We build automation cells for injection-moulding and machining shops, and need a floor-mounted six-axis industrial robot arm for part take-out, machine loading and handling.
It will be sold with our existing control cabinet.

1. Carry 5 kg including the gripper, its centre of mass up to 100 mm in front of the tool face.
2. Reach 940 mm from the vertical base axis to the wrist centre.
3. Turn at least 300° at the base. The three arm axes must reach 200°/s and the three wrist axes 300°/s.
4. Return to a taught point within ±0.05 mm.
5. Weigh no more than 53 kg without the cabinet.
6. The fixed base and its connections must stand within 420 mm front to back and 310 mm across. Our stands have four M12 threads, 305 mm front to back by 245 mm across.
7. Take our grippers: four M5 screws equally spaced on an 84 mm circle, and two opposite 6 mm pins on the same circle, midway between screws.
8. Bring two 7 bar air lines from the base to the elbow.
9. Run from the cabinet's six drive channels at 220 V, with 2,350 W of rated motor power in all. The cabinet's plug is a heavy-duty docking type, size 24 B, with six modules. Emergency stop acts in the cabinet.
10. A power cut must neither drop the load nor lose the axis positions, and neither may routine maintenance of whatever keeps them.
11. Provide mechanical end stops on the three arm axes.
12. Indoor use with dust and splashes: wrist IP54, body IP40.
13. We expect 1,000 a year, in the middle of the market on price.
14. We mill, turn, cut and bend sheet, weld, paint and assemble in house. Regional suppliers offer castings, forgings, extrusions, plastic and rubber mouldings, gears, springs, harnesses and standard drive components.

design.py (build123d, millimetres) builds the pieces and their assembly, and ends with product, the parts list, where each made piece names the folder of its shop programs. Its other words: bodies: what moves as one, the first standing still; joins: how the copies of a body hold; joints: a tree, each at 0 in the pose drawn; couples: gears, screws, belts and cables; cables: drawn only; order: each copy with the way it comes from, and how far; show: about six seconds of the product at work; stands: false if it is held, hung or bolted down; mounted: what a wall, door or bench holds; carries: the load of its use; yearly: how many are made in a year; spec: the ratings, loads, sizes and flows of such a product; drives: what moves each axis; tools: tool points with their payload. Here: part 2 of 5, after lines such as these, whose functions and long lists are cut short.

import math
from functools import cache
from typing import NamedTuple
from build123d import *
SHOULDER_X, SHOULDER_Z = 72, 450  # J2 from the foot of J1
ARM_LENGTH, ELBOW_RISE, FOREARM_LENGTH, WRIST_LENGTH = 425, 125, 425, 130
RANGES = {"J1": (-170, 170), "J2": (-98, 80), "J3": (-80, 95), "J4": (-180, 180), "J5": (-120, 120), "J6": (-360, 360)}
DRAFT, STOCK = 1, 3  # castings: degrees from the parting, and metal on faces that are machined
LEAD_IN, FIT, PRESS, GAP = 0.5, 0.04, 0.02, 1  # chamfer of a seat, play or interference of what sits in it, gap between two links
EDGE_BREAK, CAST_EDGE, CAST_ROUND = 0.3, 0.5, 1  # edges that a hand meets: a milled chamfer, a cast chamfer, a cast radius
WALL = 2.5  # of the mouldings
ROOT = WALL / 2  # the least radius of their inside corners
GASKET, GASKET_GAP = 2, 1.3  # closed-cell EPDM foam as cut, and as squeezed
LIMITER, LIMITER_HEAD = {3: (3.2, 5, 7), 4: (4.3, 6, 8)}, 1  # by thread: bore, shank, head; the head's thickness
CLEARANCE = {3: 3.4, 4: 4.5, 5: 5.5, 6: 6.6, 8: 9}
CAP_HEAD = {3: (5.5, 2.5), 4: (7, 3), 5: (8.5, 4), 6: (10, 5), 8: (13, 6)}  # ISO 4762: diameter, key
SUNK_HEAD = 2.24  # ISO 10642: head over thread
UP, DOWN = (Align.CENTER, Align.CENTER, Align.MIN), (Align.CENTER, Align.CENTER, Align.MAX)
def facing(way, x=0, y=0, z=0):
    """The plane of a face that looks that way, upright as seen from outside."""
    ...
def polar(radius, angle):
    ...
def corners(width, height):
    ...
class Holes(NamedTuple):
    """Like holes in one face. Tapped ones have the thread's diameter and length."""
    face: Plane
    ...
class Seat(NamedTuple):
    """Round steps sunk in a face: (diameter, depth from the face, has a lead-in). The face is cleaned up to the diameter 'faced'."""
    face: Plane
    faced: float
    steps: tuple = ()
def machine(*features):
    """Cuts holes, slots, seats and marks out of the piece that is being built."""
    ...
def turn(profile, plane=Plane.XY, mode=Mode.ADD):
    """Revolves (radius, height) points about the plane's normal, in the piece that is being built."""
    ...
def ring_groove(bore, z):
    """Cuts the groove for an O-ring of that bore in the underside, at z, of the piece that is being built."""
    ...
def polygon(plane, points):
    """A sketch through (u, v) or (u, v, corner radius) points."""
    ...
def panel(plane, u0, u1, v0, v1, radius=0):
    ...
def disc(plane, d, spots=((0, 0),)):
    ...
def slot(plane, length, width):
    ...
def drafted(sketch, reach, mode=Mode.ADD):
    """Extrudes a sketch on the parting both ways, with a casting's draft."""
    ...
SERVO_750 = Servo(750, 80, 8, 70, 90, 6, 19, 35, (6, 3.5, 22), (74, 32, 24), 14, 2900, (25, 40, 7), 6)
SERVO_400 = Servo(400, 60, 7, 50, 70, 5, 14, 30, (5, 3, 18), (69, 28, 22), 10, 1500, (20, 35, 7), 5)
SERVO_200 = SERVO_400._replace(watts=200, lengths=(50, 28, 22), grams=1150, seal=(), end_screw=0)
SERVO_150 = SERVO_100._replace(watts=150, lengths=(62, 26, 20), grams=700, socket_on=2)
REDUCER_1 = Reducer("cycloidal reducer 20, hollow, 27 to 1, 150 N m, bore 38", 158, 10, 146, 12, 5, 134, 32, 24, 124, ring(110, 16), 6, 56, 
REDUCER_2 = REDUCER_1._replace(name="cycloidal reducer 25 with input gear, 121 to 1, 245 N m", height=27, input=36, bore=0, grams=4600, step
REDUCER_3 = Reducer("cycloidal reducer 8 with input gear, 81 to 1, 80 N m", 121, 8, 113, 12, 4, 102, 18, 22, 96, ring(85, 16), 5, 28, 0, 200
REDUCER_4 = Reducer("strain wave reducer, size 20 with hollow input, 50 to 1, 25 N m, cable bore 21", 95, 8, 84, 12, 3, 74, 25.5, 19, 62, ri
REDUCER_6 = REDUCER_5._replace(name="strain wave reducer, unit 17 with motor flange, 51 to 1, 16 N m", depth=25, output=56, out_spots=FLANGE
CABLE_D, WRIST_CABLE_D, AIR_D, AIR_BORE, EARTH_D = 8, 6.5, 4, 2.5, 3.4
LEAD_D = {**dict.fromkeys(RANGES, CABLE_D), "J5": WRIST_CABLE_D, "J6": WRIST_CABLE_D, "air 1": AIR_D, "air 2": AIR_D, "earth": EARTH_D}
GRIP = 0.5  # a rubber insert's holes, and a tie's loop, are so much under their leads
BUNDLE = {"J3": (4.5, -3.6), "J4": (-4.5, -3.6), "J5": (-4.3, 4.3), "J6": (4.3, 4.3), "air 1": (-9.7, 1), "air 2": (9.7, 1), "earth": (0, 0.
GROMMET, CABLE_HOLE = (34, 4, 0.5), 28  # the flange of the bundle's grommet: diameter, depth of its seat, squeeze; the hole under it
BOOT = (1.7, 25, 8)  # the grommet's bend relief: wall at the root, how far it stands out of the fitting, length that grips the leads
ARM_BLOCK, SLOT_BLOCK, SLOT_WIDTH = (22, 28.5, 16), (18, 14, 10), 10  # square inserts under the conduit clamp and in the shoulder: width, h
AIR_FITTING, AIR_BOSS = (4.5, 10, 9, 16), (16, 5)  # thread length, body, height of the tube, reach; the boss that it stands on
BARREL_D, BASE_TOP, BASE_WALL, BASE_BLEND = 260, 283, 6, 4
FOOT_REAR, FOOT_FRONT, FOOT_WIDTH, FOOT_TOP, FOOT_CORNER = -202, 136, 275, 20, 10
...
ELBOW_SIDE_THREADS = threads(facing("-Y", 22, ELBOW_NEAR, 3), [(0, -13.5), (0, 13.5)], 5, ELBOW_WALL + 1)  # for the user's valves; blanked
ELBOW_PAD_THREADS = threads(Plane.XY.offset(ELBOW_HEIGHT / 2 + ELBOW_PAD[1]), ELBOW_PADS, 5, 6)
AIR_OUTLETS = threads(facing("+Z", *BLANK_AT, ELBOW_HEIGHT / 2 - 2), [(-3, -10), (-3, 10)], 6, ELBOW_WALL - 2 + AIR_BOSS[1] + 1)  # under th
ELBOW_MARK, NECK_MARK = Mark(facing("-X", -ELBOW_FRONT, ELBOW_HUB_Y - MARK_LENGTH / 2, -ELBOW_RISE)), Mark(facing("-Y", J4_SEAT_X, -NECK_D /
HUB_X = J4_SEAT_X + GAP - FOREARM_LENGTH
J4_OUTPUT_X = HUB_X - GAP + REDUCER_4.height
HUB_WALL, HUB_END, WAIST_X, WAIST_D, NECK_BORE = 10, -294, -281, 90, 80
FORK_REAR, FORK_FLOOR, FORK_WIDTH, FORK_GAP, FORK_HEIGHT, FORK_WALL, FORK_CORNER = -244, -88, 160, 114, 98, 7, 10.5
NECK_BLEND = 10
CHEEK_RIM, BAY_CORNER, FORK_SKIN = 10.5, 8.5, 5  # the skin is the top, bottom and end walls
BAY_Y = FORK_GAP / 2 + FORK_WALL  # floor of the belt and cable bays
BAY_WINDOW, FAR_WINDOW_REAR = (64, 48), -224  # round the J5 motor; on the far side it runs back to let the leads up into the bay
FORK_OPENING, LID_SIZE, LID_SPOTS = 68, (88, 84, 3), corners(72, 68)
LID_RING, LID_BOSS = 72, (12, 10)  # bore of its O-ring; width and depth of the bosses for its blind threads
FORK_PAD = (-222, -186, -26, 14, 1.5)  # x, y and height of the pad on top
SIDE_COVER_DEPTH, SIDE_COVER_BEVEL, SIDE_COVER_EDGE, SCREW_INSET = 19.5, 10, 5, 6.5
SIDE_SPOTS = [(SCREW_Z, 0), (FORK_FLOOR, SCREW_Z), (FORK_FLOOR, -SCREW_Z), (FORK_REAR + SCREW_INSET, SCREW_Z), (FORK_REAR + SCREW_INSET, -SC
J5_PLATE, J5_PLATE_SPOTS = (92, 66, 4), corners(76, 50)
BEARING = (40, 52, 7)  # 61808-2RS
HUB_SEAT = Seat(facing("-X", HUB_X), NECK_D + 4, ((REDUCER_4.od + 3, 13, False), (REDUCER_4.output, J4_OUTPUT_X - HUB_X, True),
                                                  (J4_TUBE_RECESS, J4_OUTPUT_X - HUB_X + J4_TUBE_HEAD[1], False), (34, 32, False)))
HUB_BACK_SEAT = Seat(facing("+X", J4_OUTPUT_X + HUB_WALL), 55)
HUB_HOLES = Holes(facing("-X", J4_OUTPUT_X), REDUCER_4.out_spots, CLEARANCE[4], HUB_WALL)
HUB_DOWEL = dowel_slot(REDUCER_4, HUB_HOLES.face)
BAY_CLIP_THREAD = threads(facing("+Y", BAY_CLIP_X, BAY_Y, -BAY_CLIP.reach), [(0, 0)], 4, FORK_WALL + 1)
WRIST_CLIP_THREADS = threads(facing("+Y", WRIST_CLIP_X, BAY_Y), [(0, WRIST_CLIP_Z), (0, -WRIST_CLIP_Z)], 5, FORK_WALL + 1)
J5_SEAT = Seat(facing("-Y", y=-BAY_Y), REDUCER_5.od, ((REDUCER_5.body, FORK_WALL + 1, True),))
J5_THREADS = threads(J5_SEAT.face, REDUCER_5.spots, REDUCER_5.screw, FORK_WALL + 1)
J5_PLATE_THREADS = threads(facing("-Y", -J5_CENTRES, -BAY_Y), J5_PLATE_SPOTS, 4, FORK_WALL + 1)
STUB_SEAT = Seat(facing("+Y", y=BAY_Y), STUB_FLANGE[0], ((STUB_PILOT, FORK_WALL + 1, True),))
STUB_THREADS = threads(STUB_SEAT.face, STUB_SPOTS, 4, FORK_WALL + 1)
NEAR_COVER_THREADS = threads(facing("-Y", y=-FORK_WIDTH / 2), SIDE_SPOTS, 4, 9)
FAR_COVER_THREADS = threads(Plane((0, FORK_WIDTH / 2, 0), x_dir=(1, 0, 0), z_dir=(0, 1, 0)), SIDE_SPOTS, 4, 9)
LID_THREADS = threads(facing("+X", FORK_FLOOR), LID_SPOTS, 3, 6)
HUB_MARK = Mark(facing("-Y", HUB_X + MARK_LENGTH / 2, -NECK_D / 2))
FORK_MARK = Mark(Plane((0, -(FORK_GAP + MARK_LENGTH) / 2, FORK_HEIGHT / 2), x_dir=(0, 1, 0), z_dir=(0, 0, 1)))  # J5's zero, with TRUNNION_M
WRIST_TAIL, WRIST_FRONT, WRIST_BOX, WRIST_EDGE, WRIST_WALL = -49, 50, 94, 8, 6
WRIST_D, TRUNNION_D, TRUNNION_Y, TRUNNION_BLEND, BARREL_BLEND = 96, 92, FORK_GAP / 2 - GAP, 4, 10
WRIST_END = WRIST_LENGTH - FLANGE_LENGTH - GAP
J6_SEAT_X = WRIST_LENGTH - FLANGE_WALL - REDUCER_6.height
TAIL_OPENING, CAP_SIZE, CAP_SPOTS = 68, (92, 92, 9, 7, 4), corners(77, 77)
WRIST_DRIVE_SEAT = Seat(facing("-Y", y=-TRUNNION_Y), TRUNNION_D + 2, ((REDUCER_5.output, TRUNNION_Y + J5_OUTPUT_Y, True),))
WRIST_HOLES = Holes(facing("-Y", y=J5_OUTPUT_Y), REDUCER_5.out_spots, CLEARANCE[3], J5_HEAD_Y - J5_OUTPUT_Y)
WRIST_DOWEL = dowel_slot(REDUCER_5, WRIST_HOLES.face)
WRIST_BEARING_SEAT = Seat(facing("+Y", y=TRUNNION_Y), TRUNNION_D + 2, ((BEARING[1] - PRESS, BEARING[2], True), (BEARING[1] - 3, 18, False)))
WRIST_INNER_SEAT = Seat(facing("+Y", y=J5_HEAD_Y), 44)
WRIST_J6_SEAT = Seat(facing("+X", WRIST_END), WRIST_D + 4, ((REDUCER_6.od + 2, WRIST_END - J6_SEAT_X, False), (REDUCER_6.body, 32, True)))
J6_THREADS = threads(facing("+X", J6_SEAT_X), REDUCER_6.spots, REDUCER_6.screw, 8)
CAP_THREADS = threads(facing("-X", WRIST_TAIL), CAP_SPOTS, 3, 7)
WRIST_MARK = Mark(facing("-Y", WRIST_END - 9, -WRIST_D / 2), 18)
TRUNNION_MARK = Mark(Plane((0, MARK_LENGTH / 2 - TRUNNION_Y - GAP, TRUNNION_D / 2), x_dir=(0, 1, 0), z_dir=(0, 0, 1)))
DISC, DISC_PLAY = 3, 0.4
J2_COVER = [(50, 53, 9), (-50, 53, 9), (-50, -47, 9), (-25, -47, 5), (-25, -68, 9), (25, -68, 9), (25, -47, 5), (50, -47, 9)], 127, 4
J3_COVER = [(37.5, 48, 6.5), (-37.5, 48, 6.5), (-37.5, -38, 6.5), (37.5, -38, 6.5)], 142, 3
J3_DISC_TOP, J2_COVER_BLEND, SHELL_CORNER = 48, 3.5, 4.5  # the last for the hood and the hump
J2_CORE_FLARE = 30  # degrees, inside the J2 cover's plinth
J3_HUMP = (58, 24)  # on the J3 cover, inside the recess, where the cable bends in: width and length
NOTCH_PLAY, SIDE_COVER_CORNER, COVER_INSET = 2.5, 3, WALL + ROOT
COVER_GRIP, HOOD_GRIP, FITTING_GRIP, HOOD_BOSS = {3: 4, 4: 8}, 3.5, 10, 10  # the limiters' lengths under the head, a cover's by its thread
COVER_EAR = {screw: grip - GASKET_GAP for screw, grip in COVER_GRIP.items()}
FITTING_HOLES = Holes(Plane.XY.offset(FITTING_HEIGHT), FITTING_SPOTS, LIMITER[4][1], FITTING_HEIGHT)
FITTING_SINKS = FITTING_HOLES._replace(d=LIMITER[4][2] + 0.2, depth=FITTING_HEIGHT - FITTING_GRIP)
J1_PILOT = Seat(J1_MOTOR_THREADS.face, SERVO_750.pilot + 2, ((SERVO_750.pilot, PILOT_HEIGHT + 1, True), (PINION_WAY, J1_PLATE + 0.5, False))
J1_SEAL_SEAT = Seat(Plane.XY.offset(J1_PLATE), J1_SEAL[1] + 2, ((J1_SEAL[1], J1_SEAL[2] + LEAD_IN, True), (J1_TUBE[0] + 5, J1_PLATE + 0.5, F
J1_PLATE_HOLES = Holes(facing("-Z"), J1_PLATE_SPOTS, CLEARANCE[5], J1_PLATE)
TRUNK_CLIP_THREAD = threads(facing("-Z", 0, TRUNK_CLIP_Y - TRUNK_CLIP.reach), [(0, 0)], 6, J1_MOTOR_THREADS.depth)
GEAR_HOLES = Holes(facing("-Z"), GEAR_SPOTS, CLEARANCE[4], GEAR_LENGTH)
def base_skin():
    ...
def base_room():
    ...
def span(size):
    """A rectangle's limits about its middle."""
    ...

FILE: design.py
def make_base():
    pad_x, pad_y = (FOOT_REAR + FOOT_PAD, FOOT_FRONT - FOOT_PAD), FOOT_WIDTH / 2 - FOOT_PAD
    with BuildPart() as base:
        add(base_skin())
        add(base_room(), mode=Mode.SUBTRACT)
        split(bisect_by=Plane.XY)
        split(bisect_by=Plane.YZ.offset(FOOT_REAR))
        split(bisect_by=Plane.XY.offset(BASE_TOP), keep=Keep.BOTTOM)
        extrude(panel(Plane.XY, *pad_x, -FOOT_WIDTH, FOOT_WIDTH), FOOT_RELIEF, mode=Mode.SUBTRACT)
        extrude(panel(Plane.XY, 2 * FOOT_REAR, 2 * FOOT_FRONT, -pad_y, pad_y), FOOT_RELIEF, mode=Mode.SUBTRACT)
        machine(BASE_HEAD, CASE_THREADS, J1_BUFFER_THREAD, FLOOR_HOLES, FLOOR_DOWELS, FLOOR_LID_THREADS, PORT_THREADS, AIR_PORTS,
                HATCH_THREADS, RATING_THREADS, EARTH_THREAD, BASE_MARK)
    return base.part


def case_section(stock=0):
    """Half section of the gear case, its top face at 0."""
    flange, body, room, bore = (CASE_FLANGE[0] - CASE_PLAY) / 2 + stock, CASE_D / 2 + stock, CASE_ROOM / 2 - stock, REDUCER_1.body / 2 - stock
    low, deck, under = -CASE_HEIGHT - stock, -CASE_DECK - stock, -CASE_FLANGE[1] - stock
    return [(bore, stock), (flange, stock), (flange, under), (body, under), (body, low), (room, low), (room, deck), (bore, deck)]


def make_gear_case():
    with BuildPart() as case:
        turn(case_section())
        chamfer(case.edges().filter_by(GeomType.CIRCLE).filter_by(lambda e: e.center().Z > -0.1), LEAD_IN)
        ring_groove(CASE_RING, -CASE_HEIGHT)
        machine(J1_THREADS, CASE_HOLES, J1_PLATE_THREADS, CASE_DOWEL, CASE_SLOT)
    return case.part


def on_slope(distance, along):
    """x, z of a point on a line that rises at SLOPE, so far from J2."""
    (nx, nz), (tx, tz) = polar(distance, 90 + SLOPE), polar(along, 180 + SLOPE)
    return SHOULDER_X + nx + tx, SHOULDER_Z + nz + tz


def between_rims(plane, play=0):
    """What the cheek's two rims leave open, seen from the motor side. Both run out to a point on the barrel."""
    inner, front = SHOULDER_D / 2 - RIM - play, [(x - play, *rest) for x, *rest in POCKET_FRONT[::-1]]
    return polygon(plane, [on_slope(inner + 2 * RIM, -70), on_slope(inner, 55), (*on_slope(inner, 205), 14), (-97, POCKET_FRONT[2][1]), *front, (150, 600)])


@cache
def table_disc():
    r = BARREL_D / 2
    with BuildPart() as table:
        drafted(panel(Plane.XZ, -BARREL_D, BARREL_D, BASE_TOP + GAP - STOCK - 1, TABLE_TOP + 0.5), BARREL_D * 0.6)
        extrude(disc(Plane.XY, BARREL_D), SHOULDER_Z, mode=Mode.INTERSECT)
        for side in (-1, 1):  # the top edge's chamfer follows the draft
            turn([(r - CAST_EDGE - 1, 1), (r + 1, 1), (r + 1, -CAST_EDGE - 1)], Plane.XY.offset(TABLE_TOP + 0.5).rotated((side * DRAFT, 0, 0)), Mode.SUBTRACT)
        extrude(panel(facing("+X", r - 10), -TABLE_LUG[1] / 2, TABLE_LUG[1] / 2, *TABLE_LUG[2:], 3), TABLE_LUG[0] - r + 10, taper=DRAFT)
        fillet(table.edges().filter_by(lambda e: all(abs(v.Y) < TABLE_LUG[1] and TABLE_LUG[2] < v.Z < TABLE_LUG[3] for v in e.vertices()) and r - 1 < (e @ 0.5).X < r + 1), LUG_BLEND)
        fillet(table.faces().sort_by(Axis.X)[-1].edges(), LUG_EDGE)
        extrude(disc(Plane.XY.offset(J1_OUTPUT_Z), TABLE_BOSS), TABLE_BOSS_TOP + 2 - J1_OUTPUT_Z)
        chamfer(table.edges().sort_by(Axis.Z)[-1], 2 + CAST_EDGE)
    return table.part


def cheek_back():
    """The cheek behind J2: the table's round, cut to the slope and blended into it."""
    (x, z), (nx, nz) = on_slope(SHOULDER_D / 2 - 0.2, 0), polar(1, 90 + SLOPE)
    with BuildPart() as back:
        extrude(disc(Plane.XY.offset(BASE_TOP), BARREL_D - 0.4), SHOULDER_Z)
        split(bisect_by=Plane((x, 0, z), z_dir=(nx, math.tan(math.radians(DRAFT)), nz)), keep=Keep.BOTTOM)
        fillet(back.edges().filter_by(GeomType.ELLIPSE), CHEEK_BLEND)
        drafted(polygon(Plane.XZ, [(x, 2 * z), (-BARREL_D, 2 * z), (-BARREL_D, CHEEK_ROOT), (x, CHEEK_ROOT)]), CHEEK_FAR, Mode.INTERSECT)
    return back.part


def cheek_front():
    """The cheek under and before J2, with the rim that runs out on the barrel."""
    r, centre = BARREL_D / 2, (SHOULDER_X, SHOULDER_Z)
    with BuildPart() as front:
        drafted(polygon(Plane.XZ, [(-1, SHOULDER_Z), (-1, CHEEK_ROOT), *CHEEK_FRONT[::-1], centre]), CHEEK_FAR)
        turn([(0, BASE_TOP), (r - 0.2, BASE_TOP), (r - 0.2, 385, 120), (r + 70, 470), (r + 70, 560), (0, 560)], mode=Mode.INTERSECT)
        extrude(disc(facing("-Y", y=SHOULDER_NEAR), SHOULDER_D, [centre]), 2 * SHOULDER_NEAR)
    return front.part


@cache
def turntable_skin():
    r, near = BARREL_D / 2, facing("-Y", y=SHOULDER_NEAR)
    centre, stop_z = (SHOULDER_X, SHOULDER_Z), SHOULDER_Z + polar(J2_BUFFER_R, 90 + RANGES["J2"][1])[1] - BUFFER_D / 2 - 0.5
    with BuildPart() as cheek:
        add(cheek_back())
        add(cheek_front())
        extrude(polygon(Plane.YZ, [*RIM_EDGE, (RIM_EDGE[-1][0], BASE_TOP), (-r, BASE_TOP), (-r, 560), (SHOULDER_NEAR, 560)]), 200, both=True, mode=Mode.SUBTRACT)
        extrude(panel(facing("-Y", y=BUFFER_TIP_Y - 2), -100, SHOULDER_X, stop_z, 560), -30, mode=Mode.SUBTRACT)  # the buffer's way, and its rear stop
        extrude(polygon(facing("-Y", y=CHEEK_FAR - CHEEK_PANEL), [(80, TABLE_TOP + 4, 5), (80, 400), (0, 420), (-30, 420, 12), (-76, 365, 20), (-76, TABLE_TOP + 4, 5)]), -6, taper=-30, mode=Mode.SUBTRACT)
    with BuildPart() as table:
        add(table_disc())
        add(cheek.part)
        extrude(disc(near, SHOULDER_D, [centre]), SHOULDER_NEAR - SHOULDER_FAR - STOCK, taper=DRAFT)
        tip, height = J2_LEDGE
        ledge = [(tip, stop_z, 2), (SHOULDER_X - 80, stop_z), (SHOULDER_X - 70, stop_z - height), (tip + 16, stop_z - height, 6), (tip, stop_z - 8, 4)]
        extrude(polygon(facing("-Y", y=CHEEK_FAR - 3), ledge), CHEEK_FAR - 3 - SHOULDER_FAR + GAP, taper=DRAFT)
        extrude(j2_lug(J2_LUG[2]), J2_LUG[2] - SHOULDER_FAR + 0.5, taper=DRAFT)
    return table.part


def j2_lug(y):
    """The stop that the arm's buffer meets at the end of its way forward."""
    plane = Plane((SHOULDER_X, y, SHOULDER_Z), x_dir=(*polar(1, 90 + RANGES["J2"][0])[:1], 0, polar(1, 90 + RANGES["J2"][0])[1]), z_dir=(0, -1, 0))
    top = -BUFFER_D / 2 - 0.2
    return polygon(plane, [(75, top), (J2_LUG[0] - 3, top, 3), (J2_LUG[0] - 3, top - J2_LUG[1], 3), (70, top - J2_LUG[1] - 8)])


@cache
def turntable_room():
    r, centre, near = BARREL_D / 2, (SHOULDER_X, SHOULDER_Z), facing("-Y", SHOULDER_X, SHOULDER_NEAR, SHOULDER_Z)
    with BuildPart() as inside:
        turn([(0, CHEEK_ROOT), (r - RIM, CHEEK_ROOT), (r - RIM, 385, 120), (r + 70, 485), (r + 70, 545), (0, 545)])
    with BuildPart() as room:
        extrude(between_rims(facing("-Y", y=CHEEK_FLOOR)), CHEEK_FLOOR + TABLE_BOSS / 2 + 10)
        add(inside.part, mode=Mode.INTERSECT)
        split(bisect_by=Plane.XY.offset(TABLE_TOP - 1))
        fillet(room.faces().filter_by(Plane.XZ).sort_by(Axis.Y)[-1].edges().filter_by(lambda e: (e @ 0.5).Z < SHOULDER_Z and (e @ 0.5).X < SHOULDER_X), POCKET_BLEND)
        add(table_disc(), mode=Mode.SUBTRACT)
        extrude(disc(near, SHOULDER_D + 0.5), -CHEEK_FAR, mode=Mode.SUBTRACT)
        extrude(panel(facing("-Y", y=SHOULDER_NEAR), -100, 250, SHOULDER_Z + 5, 600), -CHEEK_FAR, mode=Mode.SUBTRACT)
        extrude(polygon(facing("-Y", y=CHEEK_FLOOR), PAD_EDGE), CHEEK_PAD, mode=Mode.SUBTRACT)
        width, inner, start, end = GREASE_WAY
        outward = Vector(PLUG_AT) - centre
        with BuildSketch(facing("-Y", y=PLUG_Y)):
            SlotCenterPoint(Vector(PLUG_AT) - outward.normalized() * PLUG_BOSS / 4, PLUG_AT, PLUG_BOSS)
        extrude(amount=PLUG_Y - CHEEK_FLOOR, mode=Mode.SUBTRACT)
        with BuildSketch(facing("-Y", y=end)):
            SlotCenterPoint(Vector(centre) + (outward + outward.normalized() * inner) / 2, PLUG_AT, width)
        extrude(amount=end - start)
        for wide, low, high in ((SLOT_WIDTH, 355, 395), (SLOT_BLOCK[0], J2_BLOCK_Z, J2_BLOCK_Z + SLOT_BLOCK[2])):  # the cable's slot, and the pocket for its insert
            extrude(panel(facing("-Y", J2_CABLE_X, SHOULDER_NEAR + SLOT_BLOCK[1]), -wide / 2, wide / 2, low, high), SLOT_BLOCK[1] + 5)
        turn([(0, 5), (J2_MOTOR_ROOM / 2, 5), (J2_MOTOR_ROOM / 2, SHOULDER_NEAR - J2_MOTOR_Y + 2, 5), (SERVO_750.pilot / 2 - STOCK, SHOULDER_NEAR - J2_MOTOR_Y + 2),
              (SERVO_750.pilot / 2 - STOCK, -36), (REDUCER_2.body / 2 - STOCK, -36), (REDUCER_2.body / 2 - STOCK, -69), (REDUCER_2.od / 2 - 2, -69), (REDUCER_2.od / 2 - 2, -105), (0, -105)], near)
        under = TABLE_UNDERSIDE.face.offset(35)
        for d, depth, _ in TABLE_UNDERSIDE.steps:
            extrude(disc(under, d - 2 * STOCK), STOCK - depth - 35)
        with BuildSketch(under) as pockets:
            Circle(TABLE_POCKETS[1])
            Circle(TABLE_POCKETS[0], mode=Mode.SUBTRACT)
            with PolarLocations(r, 6):
                Rectangle(r, TABLE_RIB, mode=Mode.SUBTRACT)
            fillet(pockets.vertices(), 5)
        extrude(amount=under.origin.Z - TABLE_POCKETS[2])
        extrude(disc(under, 2 * TABLE_POCKETS[1] + 4), -10)
        extrude(disc(facing("-Y", y=CHEEK_FAR + 15), CABLE_HOLE, [CHEEK_HOLE_AT]), 40)
    return room.part


def make_turntable():
    with BuildPart() as table:
        add(turntable_skin())
        add(turntable_room(), mode=Mode.SUBTRACT)
        machine(TABLE_UNDERSIDE, TABLE_TOP_SEAT, TABLE_HOLES, TABLE_DOWEL, SHOULDER_SEAT, J2_THREADS, J2_MOTOR_SEAT, J2_MOTOR_THREADS, J2_DISC_THREADS,
                CHEEK_GROMMET_SEAT, CHEEK_FITTING, J2_PLUG, J2_OUTLET, *TABLE_MARKS)
    return table.part


def arm_outline():
    with BuildSketch(facing("-Y", y=ARM_PARTING)) as outline:
        Circle(ARM_HUB_D / 2)
        with Locations((0, ARM_LENGTH / 2)):
            SlotCenterToCenter(ARM_LENGTH, ARM_WIDTH, rotation=90)
        fillet(outline.vertices().filter_by(lambda v: 20 < v.Y < ARM_HUB_D / 2), ARM_BLEND)
    return outline.sketch


def arm_pockets():
    """The openings between the walls, the spine and the cross ribs."""
    half = ARM_WIDTH / 2 - ARM_WALL
    with BuildSketch(facing("-Y", y=ARM_PARTING)) as pockets:
        with Locations((0, ARM_LENGTH / 2)):
            Rectangle(2 * half, ARM_LENGTH)
            Rectangle(RIB, ARM_LENGTH, mode=Mode.SUBTRACT)
        Circle(ARM_HUB_D / 2 + 6, mode=Mode.SUBTRACT)
        with Locations((0, ARM_LENGTH)):
            Circle(ARM_WIDTH / 2 + 6, mode=Mode.SUBTRACT)
        with Locations((0, CROSS_RIB_Z)):
            Rectangle(ARM_WIDTH, RIB, mode=Mode.SUBTRACT)
        for spine, wall in (LOWER_RIB, UPPER_RIB):
            wide = ARM_WIDTH / 2
            add(polygon(Plane.XY, [(x, z + side * RIB / 2) for side in (1, -1) for x, z in ((-wide, wall), (0, spine), (wide, wall))[::side]]), mode=Mode.SUBTRACT)
        with Locations(*ARM_BUFFERS):
            Circle(BUFFER_BOSS / 2, mode=Mode.SUBTRACT)
        fillet(pockets.vertices(), 2.5)
    return pockets.sketch


def groove_section():
    """The cables' groove in the far face, its edges rounded."""
    with BuildSketch() as section:
        with Locations((0, ARM_FAR + ARM_GROOVE_R - ARM_GROOVE_DEPTH)):
            Circle(ARM_GROOVE_R)
        with Locations((0, ARM_FAR + 0.05)):
            Rectangle(ARM_WIDTH, ARM_WIDTH, align=(Align.CENTER, Align.MIN))
        fillet(section.vertices().filter_by(lambda v: 1 < abs(v.X) < ARM_GROOVE_R), ARM_EDGE)
    return section.sketch


def behind_arm(inset=0):
    """What lies beyond the far face, seen from the front."""
    return polygon(Plane.YZ, [*((y - inset, *rest) for y, *rest in ARM_BACK), (200, ARM_BACK[-1][1]), (200, ARM_BACK[0][1])])


@cache
def arm_casting():
    groove = facing("+Z", 0, ARM_FAR + ARM_GROOVE_R - ARM_GROOVE_DEPTH, 0)
    with BuildPart() as hollows:
        for face in arm_pockets().faces():
            extrude(-face, ARM_FAR - ARM_SKIN - ARM_NEAR + 1, taper=DRAFT)
        extrude(disc(groove, 2 * (ARM_GROOVE_R + ARM_SKIN)), ARM_LENGTH, mode=Mode.SUBTRACT)
        extrude(behind_arm(ARM_SKIN), ARM_HUB_D, both=True, mode=Mode.SUBTRACT)
    with BuildPart() as arm:
        extrude(arm_outline(), ARM_NEAR - ARM_FAR - 2, taper=DRAFT)
        extrude(behind_arm(), ARM_HUB_D, both=True, mode=Mode.SUBTRACT)
        fillet(arm.edges().filter_by(lambda e: min(v.Y for v in e.vertices()) > ARM_NEAR + 10 and abs((e @ 0).Z - (e @ 1).Z) + abs((e @ 0.5).Z - (e @ 1).Z) > 0.01), ARM_EDGE)
        for floor, d in ((ARM_LOWER_FLOOR, ARM_HUB_D), (ARM_UPPER_FLOOR, ARM_WIDTH)):
            recess = floor.faced / 2 - 0.5  # the floor is faced out into the sloping wall, and leaves no ledge
            turn([(0, 2), (recess, 2), (recess + d / 16, 50), (0, 50)], floor.face, Mode.SUBTRACT)
            fillet(arm.edges(Select.NEW).filter_by(lambda e: min(v.Y for v in e.vertices()) > floor.face.origin.Y + 3), CAST_ROUND)
        extrude(groove_section(), ARM_LENGTH, mode=Mode.SUBTRACT)
        add(hollows.part, mode=Mode.SUBTRACT)
        extrude(arm.faces().sort_by(Axis.Y)[0], CAST_EDGE, taper=45)
        extrude(disc(ARM_EARTH_SEAT.face.offset(-2), EARTH_BOSS[0]), 4, taper=10)
        for seat, d in ((ARM_LOWER_SEAT, ARM_HUB_D), (ARM_UPPER_SEAT, ARM_WIDTH)):
            hub = ARM_PARTING - seat.face.origin.Y
            turn([(0, -hub), (d / 2, -hub), (d / 2 - 0.3, STOCK), (0, STOCK)], seat.face)
        extrude(disc(facing("-Y", y=ARM_PARTING), BUFFER_BOSS - 0.4, ARM_BUFFERS), ARM_PARTING - BUFFER_TIP_Y - BUFFER_LENGTH + 2, taper=DRAFT)
    return arm.part

def make_upper_arm():
    with BuildPart() as arm:
        add(arm_casting())
        extrude(disc(ARM_BUFFER_THREADS.face, BUFFER_D, ARM_BUFFERS), STOCK, mode=Mode.SUBTRACT)
        machine(ARM_LOWER_SEAT, ARM_UPPER_SEAT, ARM_LOWER_FLOOR, ARM_UPPER_FLOOR, ARM_LOWER_HOLES, ARM_UPPER_HOLES, *ARM_DOWELS, ARM_BUFFER_THREADS, CLAMP_THREADS,
                ARM_EARTH_SEAT, ARM_EARTH_THREAD, *ARM_MARKS)
    return arm.part


def j3_stop(buffer, end, lean):
    """A pad on the elbow's flank, J3 at the origin. Its face leans over the buffer, so that it meets it far from the axis."""
    half, start, _, past = J3_STOP
    side = -math.copysign(1, end)
    centre = Vector(buffer[0], buffer[1] - ARM_LENGTH).rotate(Axis.Z, side * past - end)
    normal, along = Vector(polar(1, -lean)), Vector(polar(1, 90 - lean))
    touch = Vector(abs(centre.X), centre.Y) - normal * BUFFER_D / 2
    low, top = touch - along * 4 * half, touch + along * half
    points = [(low.X, low.Y), (top.X, top.Y, 5), (top.X - 12, top.Y + 12, 5), (0, top.Y + 13), (0, low.Y)]
    return polygon(facing("-Y", 0, start, -ELBOW_RISE), [(side * x, *rest) for x, *rest in points])


def u_shape(plane, width, top, corner):
    """Round below the origin, and square above it."""
    with BuildSketch(plane) as sketch:
        Circle(width / 2)
        Rectangle(width, width, align=(Align.CENTER, Align.MIN))
        split(bisect_by=Plane.XZ.offset(-top))
        fillet(sketch.vertices().group_by(Axis.Y)[-1], corner)
    return sketch.sketch


@cache
def elbow_skin():
    half, j3 = ELBOW_HEIGHT / 2, facing("-Y", z=-ELBOW_RISE)
    section = panel(Plane.YZ, ELBOW_NEAR, ELBOW_FAR, -half, half, ELBOW_CORNER)
    with BuildPart() as bracket:
        drafted(polygon(Plane.YZ, [(ELBOW_FAR, -half + 18), (ELBOW_FAR, -200), (BRACKET_NEAR, -200), *BRACKET_SWEEP, (BRACKET_SWEEP[-1][0], -half + 18)]), ELBOW_FRONT + 1)
        with BuildSketch(j3):
            with Locations((0, ELBOW_RISE / 2)):
                SlotCenterToCenter(ELBOW_RISE, 2 * ELBOW_FRONT, rotation=90)
        extrude(amount=100, both=True, mode=Mode.INTERSECT)
    with BuildPart() as elbow:
        extrude(section, ELBOW_FRONT, taper=DRAFT)
        fillet(elbow.faces().sort_by(Axis.X)[-1].edges(), 2)
        extrude(section, ELBOW_REAR - STOCK, taper=DRAFT)
        add(bracket.part)
        turn([(0, -60), (ELBOW_FRONT, -60), (ELBOW_FRONT, -ELBOW_HUB_Y - 2), (0, -ELBOW_HUB_Y - 4)], j3)
        turn([(0, ELBOW_FRONT - 1), (NECK_D / 2 + 4, ELBOW_FRONT - 1), (NECK_D / 2 + 4, ELBOW_FRONT), (NECK_D / 2 + 0.3, ELBOW_FRONT + 3, 4), (NECK_D / 2, J4_SEAT_X + STOCK), (0, J4_SEAT_X + STOCK)], facing("+X"))
        for stop in zip(ARM_BUFFERS[:0:-1], RANGES["J3"], J3_STOP_LEANS):
            extrude(j3_stop(*stop), J3_STOP[1] - J3_STOP[2])
        for spot in ELBOW_PADS:
            turn([(0, -3), (ELBOW_PAD[0] / 2 + 1, -3), (ELBOW_PAD[0] / 2 - 1, ELBOW_PAD[1], 3), (0, ELBOW_PAD[1])], facing("+Z", *spot, half))
        extrude(blank_recess(), STOCK, mode=Mode.SUBTRACT)
        machine(NECK_MARK)
    return elbow.part


@cache
def elbow_room():
    half, wall = ELBOW_HEIGHT / 2 - ELBOW_WALL, ELBOW_WALL
    with BuildPart() as room:
        with BuildSketch(facing("-X", ELBOW_FRONT - wall, ELBOW_MID)) as section:
            Rectangle(ELBOW_FAR - ELBOW_NEAR - 2 * wall, 2 * half)
            with Locations(*ELBOW_COVER_SPOTS):
                Circle(6.5, mode=Mode.SUBTRACT)
            fillet(section.vertices(), 3)
        extrude(amount=ELBOW_FRONT - wall - ELBOW_REAR + 40)
        extrude(disc(facing("+X", J4_SEAT_X - REDUCER_4.depth), REDUCER_4.od + 2), 15, mode=Mode.SUBTRACT)
        for side in (-1, 1):  # posts for the J4 motor plate
            extrude(panel(J4_PLATE_THREADS.face.offset(2), -17, 17, side * 34, side * (half + 6), 4), -50, mode=Mode.SUBTRACT)
        extrude(disc(facing("+X", 40), REDUCER_4.body - 2 * STOCK), 70)
        extrude(disc(facing("-Y", ELBOW_HOLE_X, ELBOW_FAR), FITTING_BOSS[0]), wall + FITTING_BOSS[1], mode=Mode.SUBTRACT)
        pilot, body = SERVO_400.pilot / 2 - STOCK, REDUCER_3.body / 2 - STOCK
        extrude(disc(AIR_OUTLETS.face, AIR_BOSS[0], AIR_OUTLETS.spots), 1 - AIR_OUTLETS.depth, mode=Mode.SUBTRACT)
        extrude(u_shape(J3_DISC_THREADS.face, J3_RECESS_D, J3_RECESS_TOP, J3_RECESS_CORNER), J3_RECESS_Y + 10)
        extrude(panel(J3_DISC_THREADS.face, *span((J3_PAD[0], J3_PAD[0])), J3_PAD[1]), J3_RECESS_Y - J3_MOTOR_Y + 2, mode=Mode.SUBTRACT)
        turn([(0, -40), (pilot, -40), (pilot, -63), (body, -63), (body, -82), (REDUCER_3.od / 2 - 2, -82), (REDUCER_3.od / 2 - 2, -115), (0, -115)], facing("-Y", z=-ELBOW_RISE))
        extrude(polygon(Plane.YZ, list(J3_CABLE_WAY[0])), J3_CABLE_WAY[1] / 2, both=True)
    return room.part


def j4_plate_recess():
    return panel(J4_PLATE_THREADS.face, *span((J4_PLATE[0] + 2, J4_PLATE[1] + 2)), J4_PLATE_CORNER + 1)


def blank_recess():
    return panel(facing("+Z", *BLANK_AT, ELBOW_HEIGHT / 2 - 2), *span((BLANK_SIZE[0] + 1, BLANK_SIZE[1] + 1)), 3.5)


def make_elbow_housing():
    with BuildPart() as elbow:
        add(elbow_skin())
        add(elbow_room(), mode=Mode.SUBTRACT)
        split(bisect_by=Plane.YZ.offset(ELBOW_REAR))
        extrude(j4_plate_recess(), STOCK, mode=Mode.SUBTRACT)
        machine(ELBOW_J3_SEAT, J3_THREADS, J3_MOTOR_SEAT, J3_MOTOR_THREADS, J3_DISC_THREADS, ELBOW_J4_SEAT, J4_THREADS, J4_PLATE_THREADS,
                ELBOW_COVER_THREADS, ELBOW_FITTING_SEAT, ELBOW_FITTING, ELBOW_SIDE_THREADS, ELBOW_PAD_THREADS, AIR_OUTLETS, J3_PLUGS, ELBOW_MARK)
    return elbow.part


def cheek_outline(plane, inset=0, corner=0, rear=FORK_REAR):
    """A cheek of the fork seen from the side, J5 at the origin."""
    r = FORK_HEIGHT / 2 - inset
    with BuildSketch(plane) as outline:
        Circle(r)
        Rectangle(-rear - inset, 2 * r, align=(Align.MAX, Align.CENTER))
        if corner:
            fillet(outline.vertices().group_by(Axis.X)[0], corner)
    return outline.sketch


def fork_gap(z, stock=0):
    half, floor = FORK_GAP / 2 - stock, FORK_FLOOR + stock
    return polygon(Plane.XY.offset(z), [(floor, half, FORK_CORNER), (floor, -half, FORK_CORNER), (FORK_HEIGHT, -half), (FORK_HEIGHT, half)])


@cache
def forearm_skin():
    side, hub, waist = FORK_WIDTH / 2 + STOCK, NECK_D / 2, WAIST_D / 2
    with BuildPart() as forearm:
        drafted(panel(Plane.XY, FORK_REAR - 0.9, FORK_HEIGHT, -side, side), FORK_HEIGHT / 2 + 1)
        chamfer(forearm.edges().filter_by(Axis.Y).filter_by(lambda e: e.center().X < 0 and abs(e.center().Z) > 1), 1 + CAST_EDGE)
        turn([(0, FORK_REAR - 2 * NECK_BLEND), (waist - 0.1, FORK_REAR - 2 * NECK_BLEND), (waist - 0.1, FORK_REAR + 0.1, NECK_BLEND), (waist + NECK_BLEND + 1, FORK_REAR + 0.1),
              (waist + NECK_BLEND + 1, FORK_REAR + 1), (0, FORK_REAR + 1)], facing("+X"))
        extrude(cheek_outline(Plane.XZ, rear=WAIST_X), FORK_WIDTH, both=True, mode=Mode.INTERSECT)
        extrude(fork_gap(0, STOCK), FORK_HEIGHT, both=True, taper=-DRAFT, mode=Mode.SUBTRACT)
        nose, gap, bevel = FORK_HEIGHT / 2, FORK_GAP / 2 + CAST_EDGE, 2 * STOCK
        for y in (-1, 1):  # the noses' inner edges are chamfered in the die, through the stock
            edge = [(nose + 1, y * (gap + 1)), (nose + 1, y * (gap - bevel)), (nose - bevel, y * (gap - bevel))]
            revolve(polygon(Plane.ZY, edge), Axis.Y, 180, mode=Mode.SUBTRACT)
        turn([(0, HUB_X - STOCK - 1), (hub, HUB_X - STOCK + 0.5), (hub, HUB_END, 16), (waist, WAIST_X, 8), (waist, FORK_REAR + 0.5), (0, FORK_REAR + 0.5)], facing("+X"))
        extrude(panel(Plane.XY.offset(FORK_HEIGHT / 2), *FORK_PAD[:4], 6), FORK_PAD[4], taper=30)
    return forearm.part


@cache
def forearm_room():
    half, bore, wall = FORK_HEIGHT / 2 - FORK_SKIN, NECK_BORE / 2, J4_OUTPUT_X + HUB_WALL + 2
    with BuildPart() as room:
        extrude(panel(Plane.XZ, FORK_REAR + FORK_WALL + 1, FORK_FLOOR - FORK_SKIN, -half, half, 5), FORK_GAP / 2, both=True)
        extrude(disc(LID_THREADS.face, LID_BOSS[0], LID_SPOTS), -LID_BOSS[1], mode=Mode.SUBTRACT)
        turn([(0, HUB_X - 25), (REDUCER_4.od / 2 - 2, HUB_X - 25), (REDUCER_4.od / 2 - 2, HUB_X + 10), (28, HUB_X + 10), (28, J4_OUTPUT_X - STOCK), (14, J4_OUTPUT_X - STOCK), (14, wall),
              (bore + 9, wall, 5), (bore + 9, HUB_END - 6, 8), (bore, WAIST_X - 6, 8), (bore, FORK_REAR + 20), (FORK_OPENING / 2, FORK_REAR + 20), (FORK_OPENING / 2, FORK_FLOOR + 20), (0, FORK_FLOOR + 20)], facing("+X"))
        rear, front, low, top = span(BAY_WINDOW)
        for side, start in ((-1, FAR_WINDOW_REAR), (1, rear - J5_CENTRES)):
            extrude(panel(Plane.XZ, start, front - J5_CENTRES, low, top, 6), side * (BAY_Y + 5))
            extrude(cheek_outline(Plane.XZ.offset(side * (BAY_Y + 2)), CHEEK_RIM + 2, BAY_CORNER), side * 35)
    return room.part


def make_forearm():
    with BuildPart() as forearm:
        add(forearm_skin())
        add(forearm_room(), mode=Mode.SUBTRACT)
        extrude(fork_gap(0), FORK_HEIGHT, both=True, mode=Mode.SUBTRACT)
        for side in (-1, 1):
            split(bisect_by=Plane((0, side * FORK_WIDTH / 2, 0), z_dir=(0, -side, 0)))
            extrude(cheek_outline(Plane.XZ.offset(side * BAY_Y), CHEEK_RIM, BAY_CORNER), side * 20, mode=Mode.SUBTRACT)
        machine(HUB_SEAT, HUB_BACK_SEAT, HUB_HOLES, HUB_DOWEL, J5_SEAT, J5_THREADS, J5_PLATE_THREADS, STUB_SEAT, STUB_THREADS, BAY_CLIP_THREAD, WRIST_CLIP_THREADS,
                NEAR_COVER_THREADS, FAR_COVER_THREADS, LID_THREADS, HUB_MARK, FORK_MARK)
    return forearm.part


@cache
def wrist_skin():
    half, r = WRIST_BOX / 2, WRIST_D / 2
    with BuildPart() as trunnions:
        drafted(panel(Plane.XY, -WRIST_D, WRIST_D, -TRUNNION_Y - STOCK, TRUNNION_Y + STOCK), r)
        rim, foot = TRUNNION_D / 2, half - 0.3
        blend = [(0, FORK_GAP), (rim, FORK_GAP), (rim, foot, TRUNNION_BLEND), (rim + TRUNNION_BLEND + 0.2, foot), (rim + TRUNNION_BLEND + 0.2, foot - WRIST_EDGE / 2), (rim - 8, foot - 2 * WRIST_EDGE)]
        turn([*blend, *[(u, -v, *rest) for u, v, *rest in blend[::-1]]], Plane.XZ, Mode.INTERSECT)
        extrude(panel(Plane.XZ, -WRIST_D, WRIST_D, 0.4 - half, half - 0.4), FORK_GAP, both=True, mode=Mode.INTERSECT)
    with BuildPart() as wrist:
        side = [(half + 0.6, 0), (half - 0.2, half, WRIST_EDGE), (0.2 - half, half, WRIST_EDGE)]
        extrude(polygon(Plane.YZ, [*side, *[(-y, -z, *rest) for y, z, *rest in side]]), WRIST_BOX, both=True)
        drafted(panel(Plane.XY, WRIST_TAIL - STOCK - 1, WRIST_END, -WRIST_BOX, WRIST_BOX), WRIST_BOX, Mode.INTERSECT)
        turn([(0, -WRIST_BOX), (66, -WRIST_BOX), (66, WRIST_FRONT - 10, 10), (r - 0.3, WRIST_FRONT + 2, BARREL_BLEND), (r - 0.3, WRIST_FRONT + 12), (0, WRIST_FRONT + 12)], facing("+X"), Mode.INTERSECT)
        add(trunnions.part)
        turn([(0, WRIST_FRONT - 12), (r - 3, WRIST_FRONT - 12), (r, WRIST_FRONT - 2), (r, WRIST_END + 2), (0, WRIST_END + 3.5)], facing("+X"))
    return wrist.part


@cache
def wrist_room():
    half, bore = WRIST_BOX / 2 - WRIST_WALL, REDUCER_6.body / 2
    with BuildPart() as room:
        extrude(panel(facing("+X", WRIST_TAIL + 10), 2 - half, half - 2, -half, half, 8), WRIST_FRONT - WRIST_TAIL - 19)
        extrude(panel(facing("-X", WRIST_TAIL + 11), *span((TAIL_OPENING, TAIL_OPENING)), 10), 35)
        turn([(0, 30), (half, 30), (half, J6_SEAT_X - 22, 4), (bore - STOCK, J6_SEAT_X - 13), (bore - STOCK, J6_SEAT_X + STOCK),
              (bore + 5, J6_SEAT_X + STOCK), (bore + 5, WRIST_END + 25), (0, WRIST_END + 25)], facing("+X"))
        extrude(disc(facing("+Y", y=30), BEARING[1] - 8), 45)
    return room.part


def make_wrist_body():
    with BuildPart() as wrist:
        add(wrist_skin())
        add(wrist_room(), mode=Mode.SUBTRACT)
        split(bisect_by=Plane.YZ.offset(WRIST_TAIL))
        machine(WRIST_DRIVE_SEAT, WRIST_HOLES, WRIST_DOWEL, WRIST_BEARING_SEAT, WRIST_INNER_SEAT, WRIST_J6_SEAT, J6_THREADS, CAP_THREADS, WRIST_MARK, TRUNNION_MARK)
    return wrist.part


# ================================================================ mouldings: open side on z = 0, pulled along +z
def shell_outside(outline, depth, edge, eaves=None):
    """With eaves, the top is bevelled: they are the outline on z = 0 from which the bevel rises at 45 degrees."""
    with BuildPart() as outside:
        extrude(eaves or outline, depth, taper=45 if eaves else DRAFT)
        fillet(outside.faces().sort_by(Axis.Z)[-1].edges(), edge)
        if eaves:
            extrude(outline, depth + 1, taper=DRAFT, mode=Mode.INTERSECT)
    return outside.part


def shell_inside(outline, depth, edge):
    """The room under a plain shell."""
    return shell_outside(outline, depth - WALL, max(edge - WALL, ROOT))


def cover_inside(outline, depth, edge, spots, screw, eaves):
    """The room under a screwed cover, less the bosses round its notches. Outline and eaves lie COVER_INSET in; growing the room from there rounds every corner."""
    with BuildPart() as inside:
        add(shell_outside(outline, depth - COVER_INSET, edge - COVER_INSET, eaves))
        extrude(disc(Plane.XY, CAP_HEAD[screw][0] + NOTCH_PLAY + 2 * COVER_INSET, spots), depth, taper=-DRAFT / 2, mode=Mode.SUBTRACT)
        offset(amount=ROOT, kind=Kind.ARC)
        split(bisect_by=Plane.XY)
    return inside.part


def notches(spots, screw):
    """Recesses for a cover's screw heads, open to the outside; a spot is (x, y, direction in degrees)."""
    with BuildPart() as recesses:
        for x, y, way in spots:
            with BuildSketch(Plane.XY.offset(COVER_EAR[screw])):
                with Locations(Location((x, y), way)):
                    SlotCenterPoint((6, 0), (0, 0), CAP_HEAD[screw][0] + NOTCH_PLAY)
            extrude(amount=40, taper=-DRAFT / 2)
    return recesses.part


def limiter_pins(spots, screw, ear):
    """The seats of a moulding's limiters. They grip, and so have no draft."""
    return extrude(disc(Plane.XY, LIMITER[screw][1], spots), ear)


def box_cover_parts(size, spots, screw, bevel=0):
    """Outside, inside and core pins of a square cover that is screwed down at its corners."""
    width, height, depth, corner, edge = size
    outline = lambda inset, radius=corner: panel(Plane.XY, *span((width - 2 * inset, height - 2 * inset)), radius - inset)
    eaves = [outline(bevel - depth + inset, bevel + edge) if bevel else None for inset in (0, COVER_INSET * math.sqrt(2))]
    ways = [(x, y, math.degrees(math.atan2(math.copysign(1, y), math.copysign(1, x)))) for x, y in spots]
    outside = shell_outside(outline(0), depth, edge, eaves[0]) - notches(ways, screw)
    inside = cover_inside(outline(COVER_INSET), depth, edge, spots, screw, eaves[1])
    return outside, inside, limiter_pins(spots, screw, COVER_EAR[screw])


def elbow_cover_parts():
    return box_cover_parts(ELBOW_COVER, ELBOW_COVER_SPOTS, 4, ELBOW_COVER_BEVEL)


def side_cover_parts():
    ways = [(*spot, way) for spot, way in zip(SIDE_SPOTS, (0, 90, -90, 135, -135))]
    eaves = [side_outline(SIDE_COVER_BEVEL - SIDE_COVER_DEPTH + inset, 0) for inset in (0, COVER_INSET * math.sqrt(2))]
    outside = shell_outside(side_outline(0, SIDE_COVER_CORNER), SIDE_COVER_DEPTH, SIDE_COVER_EDGE, eaves[0]) - notches(ways, 4)
    inside = cover_inside(side_outline(COVER_INSET, 0), SIDE_COVER_DEPTH, SIDE_COVER_EDGE, SIDE_SPOTS, 4, eaves[1])
    return outside, inside, limiter_pins(SIDE_SPOTS, 4, COVER_EAR[4])


def side_outline(inset, corner):
    return cheek_outline(Plane.XY, inset, corner)


def inset_corners(points, by):
    """A square-cornered outline, counterclockwise, moved inward."""
    moved = []
    for before, (x, y, radius), after in zip(points[-1:] + points[:-1], points, points[1:] + points[:1]):
        a, b = (Vector(x - before[0], y - before[1]).normalized(), Vector(after[0] - x, after[1] - y).normalized())
        moved.append((x - by * (a.Y + b.Y), y + by * (a.X + b.X), radius - by * a.cross(b).Z))
    return moved


def j2_disc_outline():
    with BuildSketch() as outline:
        Circle(SHOULDER_D / 2)
        add(between_rims(facing("+Z", -SHOULDER_X, -SHOULDER_Z), 1), mode=Mode.INTERSECT)
    return outline.sketch


def deep_shell(cover):
    """Outside and inside of a deep cover."""
    points, depth, edge = cover
    return shell_outside(polygon(Plane.XY, points), depth, edge), shell_inside(polygon(Plane.XY, inset_corners(points, WALL)), depth, edge)


def footed(shell, flange):
    """A shell on a flat foot. The radius between them ends with the foot."""
    with BuildPart() as outside:
        add(shell)
        extrude(disc(Plane.XY, 2 * SHOULDER_D), WALL)
        fillet(outside.faces().filter_by(Plane.XY).sort_by(SortBy.AREA)[-2].inner_wires()[0].edges(), ROOT)
        extrude(flange, 2 * WALL, mode=Mode.INTERSECT)
        add(shell)
    return outside.part


def foot_pins(spots):
    """The screw holes in a foot that a disc holds down; they widen toward its underside, with the draft."""
    return extrude(disc(Plane.XY.offset(WALL), CLEARANCE[3], spots), -WALL, taper=-DRAFT)


def j2_cover_parts():
    """A plinth fills the disc's window, and blends into the wall above it; the core flares under it and keeps the wall even."""
    shell, inside = deep_shell(J2_COVER)
    with BuildPart() as core:
        add(inside)
        extrude(cover_window(J2_COVER, J2_COVER_BLEND - WALL / 2), 2 * (WALL + DISC), taper=J2_CORE_FLARE)
    with BuildPart() as outside:
        add(shell)
        extrude(j2_disc_outline(), WALL)
        extrude(cover_window(J2_COVER, J2_COVER_BLEND), WALL + DISC)
        fillet(outside.faces().filter_by(Plane.XY).sort_by(Axis.Z)[-2].inner_wires()[0].edges(), J2_COVER_BLEND - 0.3)
    return outside.part, core.part, foot_pins(J2_DISC_SPOTS)


def j3_cover_parts():
    (shell, inside), (width, length), edge = deep_shell(J3_COVER), J3_HUMP, J3_COVER[2]
    hump = lambda inset: panel(Plane.XY, inset - width / 2, width / 2 - inset, 0, J3_RECESS_TOP - 0.4 - inset, SHELL_CORNER - inset)
    with BuildPart() as humped:
        add(shell)
        add(shell_outside(hump(0), length, edge))
        back = humped.faces().filter_by(lambda f: f.normal_at().Y > 0.9).sort_by(SortBy.AREA)[-1]
        fillet(back.edges().filter_by(lambda e: 0.1 < e.center().Z < length + 1), ROOT)
    return footed(humped.part, u_shape(Plane.XY, J3_DISC_D, J3_DISC_TOP, 2)), inside + shell_inside(hump(WALL), length, edge), foot_pins(J3_DISC_SPOTS)


def hood_notch():
    """The way out for the cabinet's leads, in the hood's underside. It is wider in the flange, for the insert's foot."""
    half, wide, low = HOOD_NOTCH / 2, HOOD_NOTCH / 2 + HOOD_INSERT[1] + LEAD_IN, -HOOD_FLANGE[1] / 2 - 2 * WALL
    with BuildPart() as notch:
        extrude(panel(Plane.XY, -half, half, low, 0), HOOD_BOX[2] - WALL, taper=NOTCH_LEAN)
        extrude(panel(Plane.XY, -wide, wide, low, LEAD_IN - HOOD_BOX[1] / 2), WALL + 2 * ROOT, taper=NOTCH_LEAN)
    return notch.part


def hood_parts():
    """It guards the cabinet's plug, and goes on over its leads. The core fills the notch, and runs on past the flange."""
    width, height, depth = HOOD_BOX
    points = [(x, y, SHELL_CORNER) for x, y in corners(width - 2, height)]
    shell, inside = deep_shell((points, depth, 3))
    outside = footed(shell, panel(Plane.XY, *span(HOOD_FLANGE), 3)) + extrude(disc(Plane.XY, HOOD_BOSS, HOOD_SPOTS), HOOD_GRIP, taper=DRAFT)
    return outside + hood_notch(), inside + hood_notch(), limiter_pins(HOOD_SPOTS, 4, HOOD_GRIP)


def moulded(outside, inside, pins):
    with BuildPart() as shell:
        add(outside)
        add(inside, mode=Mode.SUBTRACT)
        add(pins, mode=Mode.SUBTRACT)
    return shell.part


def make_j2_motor_cover():
    return moulded(*j2_cover_parts())


def make_j3_motor_cover():
    return moulded(*j3_cover_parts())


def make_elbow_cover():
    return moulded(*elbow_cover_parts())


def make_wrist_cap():
    return moulded(*box_cover_parts(CAP_SIZE, CAP_SPOTS, 3))


def make_forearm_cover():
    return moulded(*side_cover_parts())


def make_connector_hood():
    return moulded(*hood_parts())


def make_buffer():
    r, bore, sink, seat = BUFFER_D / 2, SLEEVE[1] / 2 + 0.1, SLEEVE_COLLAR[0] / 2 + 0.2, SLEEVE[2] - SLEEVE_COLLAR[1]
    with BuildPart() as buffer:
        turn([(bore + 0.2, 0), (r, 0), (r - 0.3, BUFFER_LENGTH, 1.5), (sink + 0.2, BUFFER_LENGTH), (sink, seat), (bore, seat)])
    return buffer.part


def make_cable_fitting():
    with BuildPart() as fitting:
        Cylinder(FITTING_D / 2, FITTING_HEIGHT, align=UP)
        chamfer(fitting.faces().sort_by(Axis.Z)[-1].edges(), 1)
        extrude(fitting_window(), FITTING_HEIGHT, mode=Mode.SUBTRACT)
        fillet(fitting.faces().sort_by(Axis.Z)[-1].inner_wires()[0].edges(), WINDOW_MOUTH)
        machine(FITTING_HOLES, FITTING_SINKS)
    return fitting.part


def fitting_window(z=0, inset=0):
    return panel(Plane.XY.offset(z), *span([size - 2 * inset for size in FITTING_WINDOW]), WINDOW_CORNER - inset)


def lead_holes(leads, length):
    return [Holes(Plane.XY.offset(length), [spot], LEAD_D[lead] - GRIP, length) for lead, spot in leads.items()]


def make_harness_grommet():
    """Its flange grips the leads. Its boot lines the fitting's window and thins to the tip, so that the loop bends gradually. The slit is."""
    (d, seat, squeeze), (wall, proud, grip) = GROMMET, BOOT
    tip = seat + FITTING_HEIGHT + proud
    with BuildPart() as grommet:
        Cylinder((d + squeeze) / 2, seat + squeeze, align=UP)
        extrude(fitting_window(seat), tip - seat, taper=DRAFT / 2)
        extrude(fitting_window(grip, wall), tip - grip, taper=-DRAFT / 2, mode=Mode.SUBTRACT)
        machine(*lead_holes(BUNDLE, grip))
    return grommet.part


def hood_insert_holes():
    return Holes(facing("-Y", 0, -HOOD_BOX[1] / 2, CLEAT[2]), [(x, 0) for x in MODULES], CABLE_D - GRIP, HOOD_INSERT[0])

def make_hood_insert():
    """It fills the hood's notch, with the wall between its foot and its lips, and seals round the cabinet's leads. The slit is."""
    (length, lip), half, wall, room = HOOD_INSERT, HOOD_NOTCH / 2, -HOOD_BOX[1] / 2, HOOD_BOX[2] - WALL + GROMMET[2]
    top = half + GROMMET[2] / 2 - room * math.tan(math.radians(NOTCH_LEAN))
    with BuildPart() as insert:
        extrude(panel(Plane.XY, -half - lip, half + lip, -HOOD_FLANGE[1] / 2, wall), WALL)
        extrude(polygon(facing("-Y", y=wall), [(half, 0), (top, room), (-top, room), (-half, 0)]), -length)
        extrude(panel(Plane.XY, -half - lip, half + lip, wall + WALL + LEAD_IN, wall + length), room)
        machine(hood_insert_holes())
    return insert.part


# ================================================================ sheet pieces: underside on z = 0
def plate(outline, thickness, holes=(), sunk=(), tapped=(), windows=()):
    """A flat piece. holes, sunk and tapped list (spots, diameter or thread)."""
    top = Plane.XY.offset(thickness)
    with BuildPart() as flat:
        extrude(outline, thickness)
        for window in windows:
            extrude(window, thickness, mode=Mode.SUBTRACT)
        machine(*(Holes(top, spots, d, thickness) for spots, d in (*holes, *tapped)))
        for spots, d in sunk:
            with Locations(*Holes(top, spots, d, thickness).places()):
                CounterSinkHole(CLEARANCE[d] / 2, SUNK_HEAD * d / 2, counter_sink_angle=90)
    return flat.part


def square_plate(size, corner=3, **features):
    return plate(panel(Plane.XY, *span(size), corner), size[2], **features)


def make_connector_plate():
    return square_plate(PORT_PLATE, sunk=[(PORT_SPOTS, 4)], tapped=[([*HOOD_SPOTS, *CONNECTOR_SPOTS, *PLUG_SPOTS, *CLEAT_SPOTS], 4)], windows=[panel(Plane.XY, *span(CONNECTOR_CUT), 3)])


def make_battery_hatch():
    return square_plate(HATCH_SIZE, holes=[(HATCH_SPOTS, CLEARANCE[3]), (BOARD_SPOTS, STANDOFF_D)])


def make_rating_plate():
    return square_plate(RATING_SIZE, 1, holes=[(RATING_SPOTS, CLEARANCE[3])])


def make_floor_lid():
    return plate(disc(Plane.XY, FLOOR_LID[0]), FLOOR_LID[1], holes=[(FLOOR_LID_SPOTS, CLEARANCE[3])])


def make_port_blank():
    return square_plate(BLANK_SIZE, 3.2)


def make_fork_lid():
    with BuildPart() as lid:
        add(square_plate(LID_SIZE, 5, sunk=[(LID_SPOTS, 3)]))
        ring_groove(LID_RING, 0)
    return lid.part


def cover_window(cover, margin):
    return polygon(Plane.XY, inset_corners(cover[0], -margin))


def make_j2_motor_disc():
    return plate(j2_disc_outline(), DISC, sunk=[(J2_DISC_SPOTS, 3)], windows=[cover_window(J2_COVER, J2_COVER_BLEND + DISC_PLAY)])


def make_j3_motor_disc():
    with BuildSketch() as horseshoe:
        add(u_shape(Plane.XY, J3_DISC_D, J3_DISC_TOP, 2))
        with Locations((0, 0), (0, J3_DISC_TOP)):
            add(cover_window(J3_COVER, ROOT), mode=Mode.SUBTRACT)
    return plate(horseshoe.sketch, DISC, sunk=[(J3_DISC_SPOTS, 3)])


def motor_plate(size, corner, servo, spots, screw):
    slots = [slot(Plane((x, y, 0), z_dir=(0, 0, 1), x_dir=(1, 0, 0)), CLEARANCE[screw] + SLOT_TRAVEL, CLEARANCE[screw]) for x, y in spots]
    return square_plate(size, corner, holes=[([(0, 0)], servo.pilot + 0.2)], tapped=[(servo.spots, servo.screw)], windows=slots)


def make_j4_motor_plate():
    return motor_plate(J4_PLATE, J4_PLATE_CORNER, SERVO_200, J4_PLATE_SPOTS, 5)


def make_j5_motor_plate():
    return motor_plate(J5_PLATE, 4, SERVO_150, J5_PLATE_SPOTS, 4)


def make_guide_bracket():  # origin on J4, the motor toward +x
    (half, thickness), top, spots = GUIDE_BRACKET, J4_PLATE[1] / 2, [(J4_CENTRES + u, v) for u, v in J4_PLATE_SPOTS]
    tip = spots[0][0] + BRACKET_LEG / 2
    side = [(half, top - BRACKET_LEG, 3), (tip, top - BRACKET_LEG, 4), (tip, top, 4), (half, top, 20), (-half, half / 2, 20)]
    outline = polygon(Plane.XY, [*side, *[(u, -v, radius) for u, v, radius in side[::-1]]])
    return plate(outline, thickness, holes=[([(0, 0)], GUIDE_SPIGOT + 0.3), (GUIDE_SPOTS, CLEARANCE[3]), (spots, CLEARANCE[5])])


def gasket(outline, inner, spots, screw):
    with BuildSketch() as opening:
        add(inner)
        with Locations(*spots):
            Circle(LIMITER[screw][1] / 2 + 4, mode=Mode.SUBTRACT)
    return plate(outline, GASKET, holes=[(spots, LIMITER[screw][1])], windows=[opening.sketch])


def box_gasket(size, spots, screw):
    return gasket(panel(Plane.XY, *span(size), size[3]), panel(Plane.XY, *span((size[0] - 12, size[1] - 12)), 6), spots, screw)


def make_elbow_gasket():
    return box_gasket(ELBOW_COVER, ELBOW_COVER_SPOTS, 4)


def make_wrist_gasket():
    return box_gasket(CAP_SIZE, CAP_SPOTS, 3)


def make_forearm_gasket():
    return gasket(side_outline(0, SIDE_COVER_CORNER), side_outline(CHEEK_RIM, BAY_CORNER), SIDE_SPOTS, 4)


def make_conduit_clamp():
    (length, width, t), (hat, rise) = CLAMP_SIZE, CLAMP_HAT
    inner, outer = t, 2 * t
    half = [(length / 2, 0), (length / 2, t), (hat / 2, t, inner), (hat / 2, rise + t, outer)]
    under = [(hat / 2 - t, rise, inner), (hat / 2 - t, 0, outer)]
    flipped = lambda points: [(-p[0], *p[1:]) for p in points[::-1]]
    with BuildPart() as clamp:
        extrude(polygon(Plane.XZ, [*half, *flipped(half), *flipped(under), *under]), width / 2, both=True)
        machine(Holes(Plane.XY.offset(t), CLAMP_THREADS.spots, CLEARANCE[5], t))
    return clamp.part


def make_battery_board():
    return square_plate(BOARD_SIZE, BOARD_CORNER, holes=[(BOARD_SPOTS, BOARD_HOLE), (HOLDER_PEGS, 2.6)])


# ================================================================ turned and milled pieces
def j1_plate_outline(plane=Plane.XY):
    with BuildSketch(plane) as outline:
        Circle(CASE_D / 2)
        with Locations((J1_MOTOR_X, 0)):
            RectangleRounded(2 * J1_PLATE_EAR[0], J1_PLATE_EAR[1], 8)
    return outline.sketch


def make_j1_motor_plate():
    with BuildPart() as flat:
        extrude(j1_plate_outline(), J1_PLATE)
        machine(J1_PILOT, J1_SEAL_SEAT, J1_PLATE_HOLES, J1_PLATE_DOWELS, J1_INLET, J1_MOTOR_THREADS, TRUNK_CLIP_THREAD)
    return flat.part


def teeth(plane, count):
    """Involute spur teeth of 20 degrees, the first on +x."""
    pitch = MODULE * count / 2
    base, root, tip = pitch * math.cos(math.radians(20)), pitch - 1.25 * MODULE, pitch + MODULE
    involute = lambda r: math.degrees(math.sqrt((r / base) ** 2 - 1) - math.acos(base / r))
    half = lambda r: 90 / count - math.degrees(BACKLASH / 2 / pitch) + involute(pitch) - involute(max(r, base))
    radii = [max(root, base) + (tip - max(root, base)) * k / 4 for k in range(5)]
    with BuildSketch(plane) as wheel:
        with BuildLine():
            for at in (360 * k / count for k in range(count)):
                for side in (-1, 1):
                    Spline(*[polar(r, at + side * half(r)) for r in radii])
                    if root < base:
                        Line(polar(root, at + side * half(base)), polar(base, at + side * half(base)))
                Line(polar(tip, at - half(tip)), polar(tip, at + half(tip)))
                Line(polar(root, at + half(root)), polar(root, at + 360 / count - half(root)))
        make_face()
    return wheel.sketch


def tooth_lead(count, z, way):
    """Chamfers the ends, at z, of the teeth of the gear that is being built; they run on from there that way."""
    tip = MODULE * (count + 2) / 2
    turn([(tip - TOOTH_LEAD, z), (tip + 1, z), (tip + 1, z + way * (TOOTH_LEAD + 1))], mode=Mode.SUBTRACT)


def make_centre_gear():
    with BuildPart() as gear:
        extrude(teeth(Plane.XY, GEAR_TEETH), GEAR_FACE)
        Cylinder(GEAR_HUB / 2, GEAR_LENGTH, align=UP)
        tooth_lead(GEAR_TEETH, 0, 1)
        machine(Seat(Plane.XY.offset(GEAR_LENGTH), GEAR_HUB, ((REDUCER_1.input, GEAR_RECESS, True), (REDUCER_1.bore, GEAR_LENGTH, False))), GEAR_HOLES)
    return gear.part
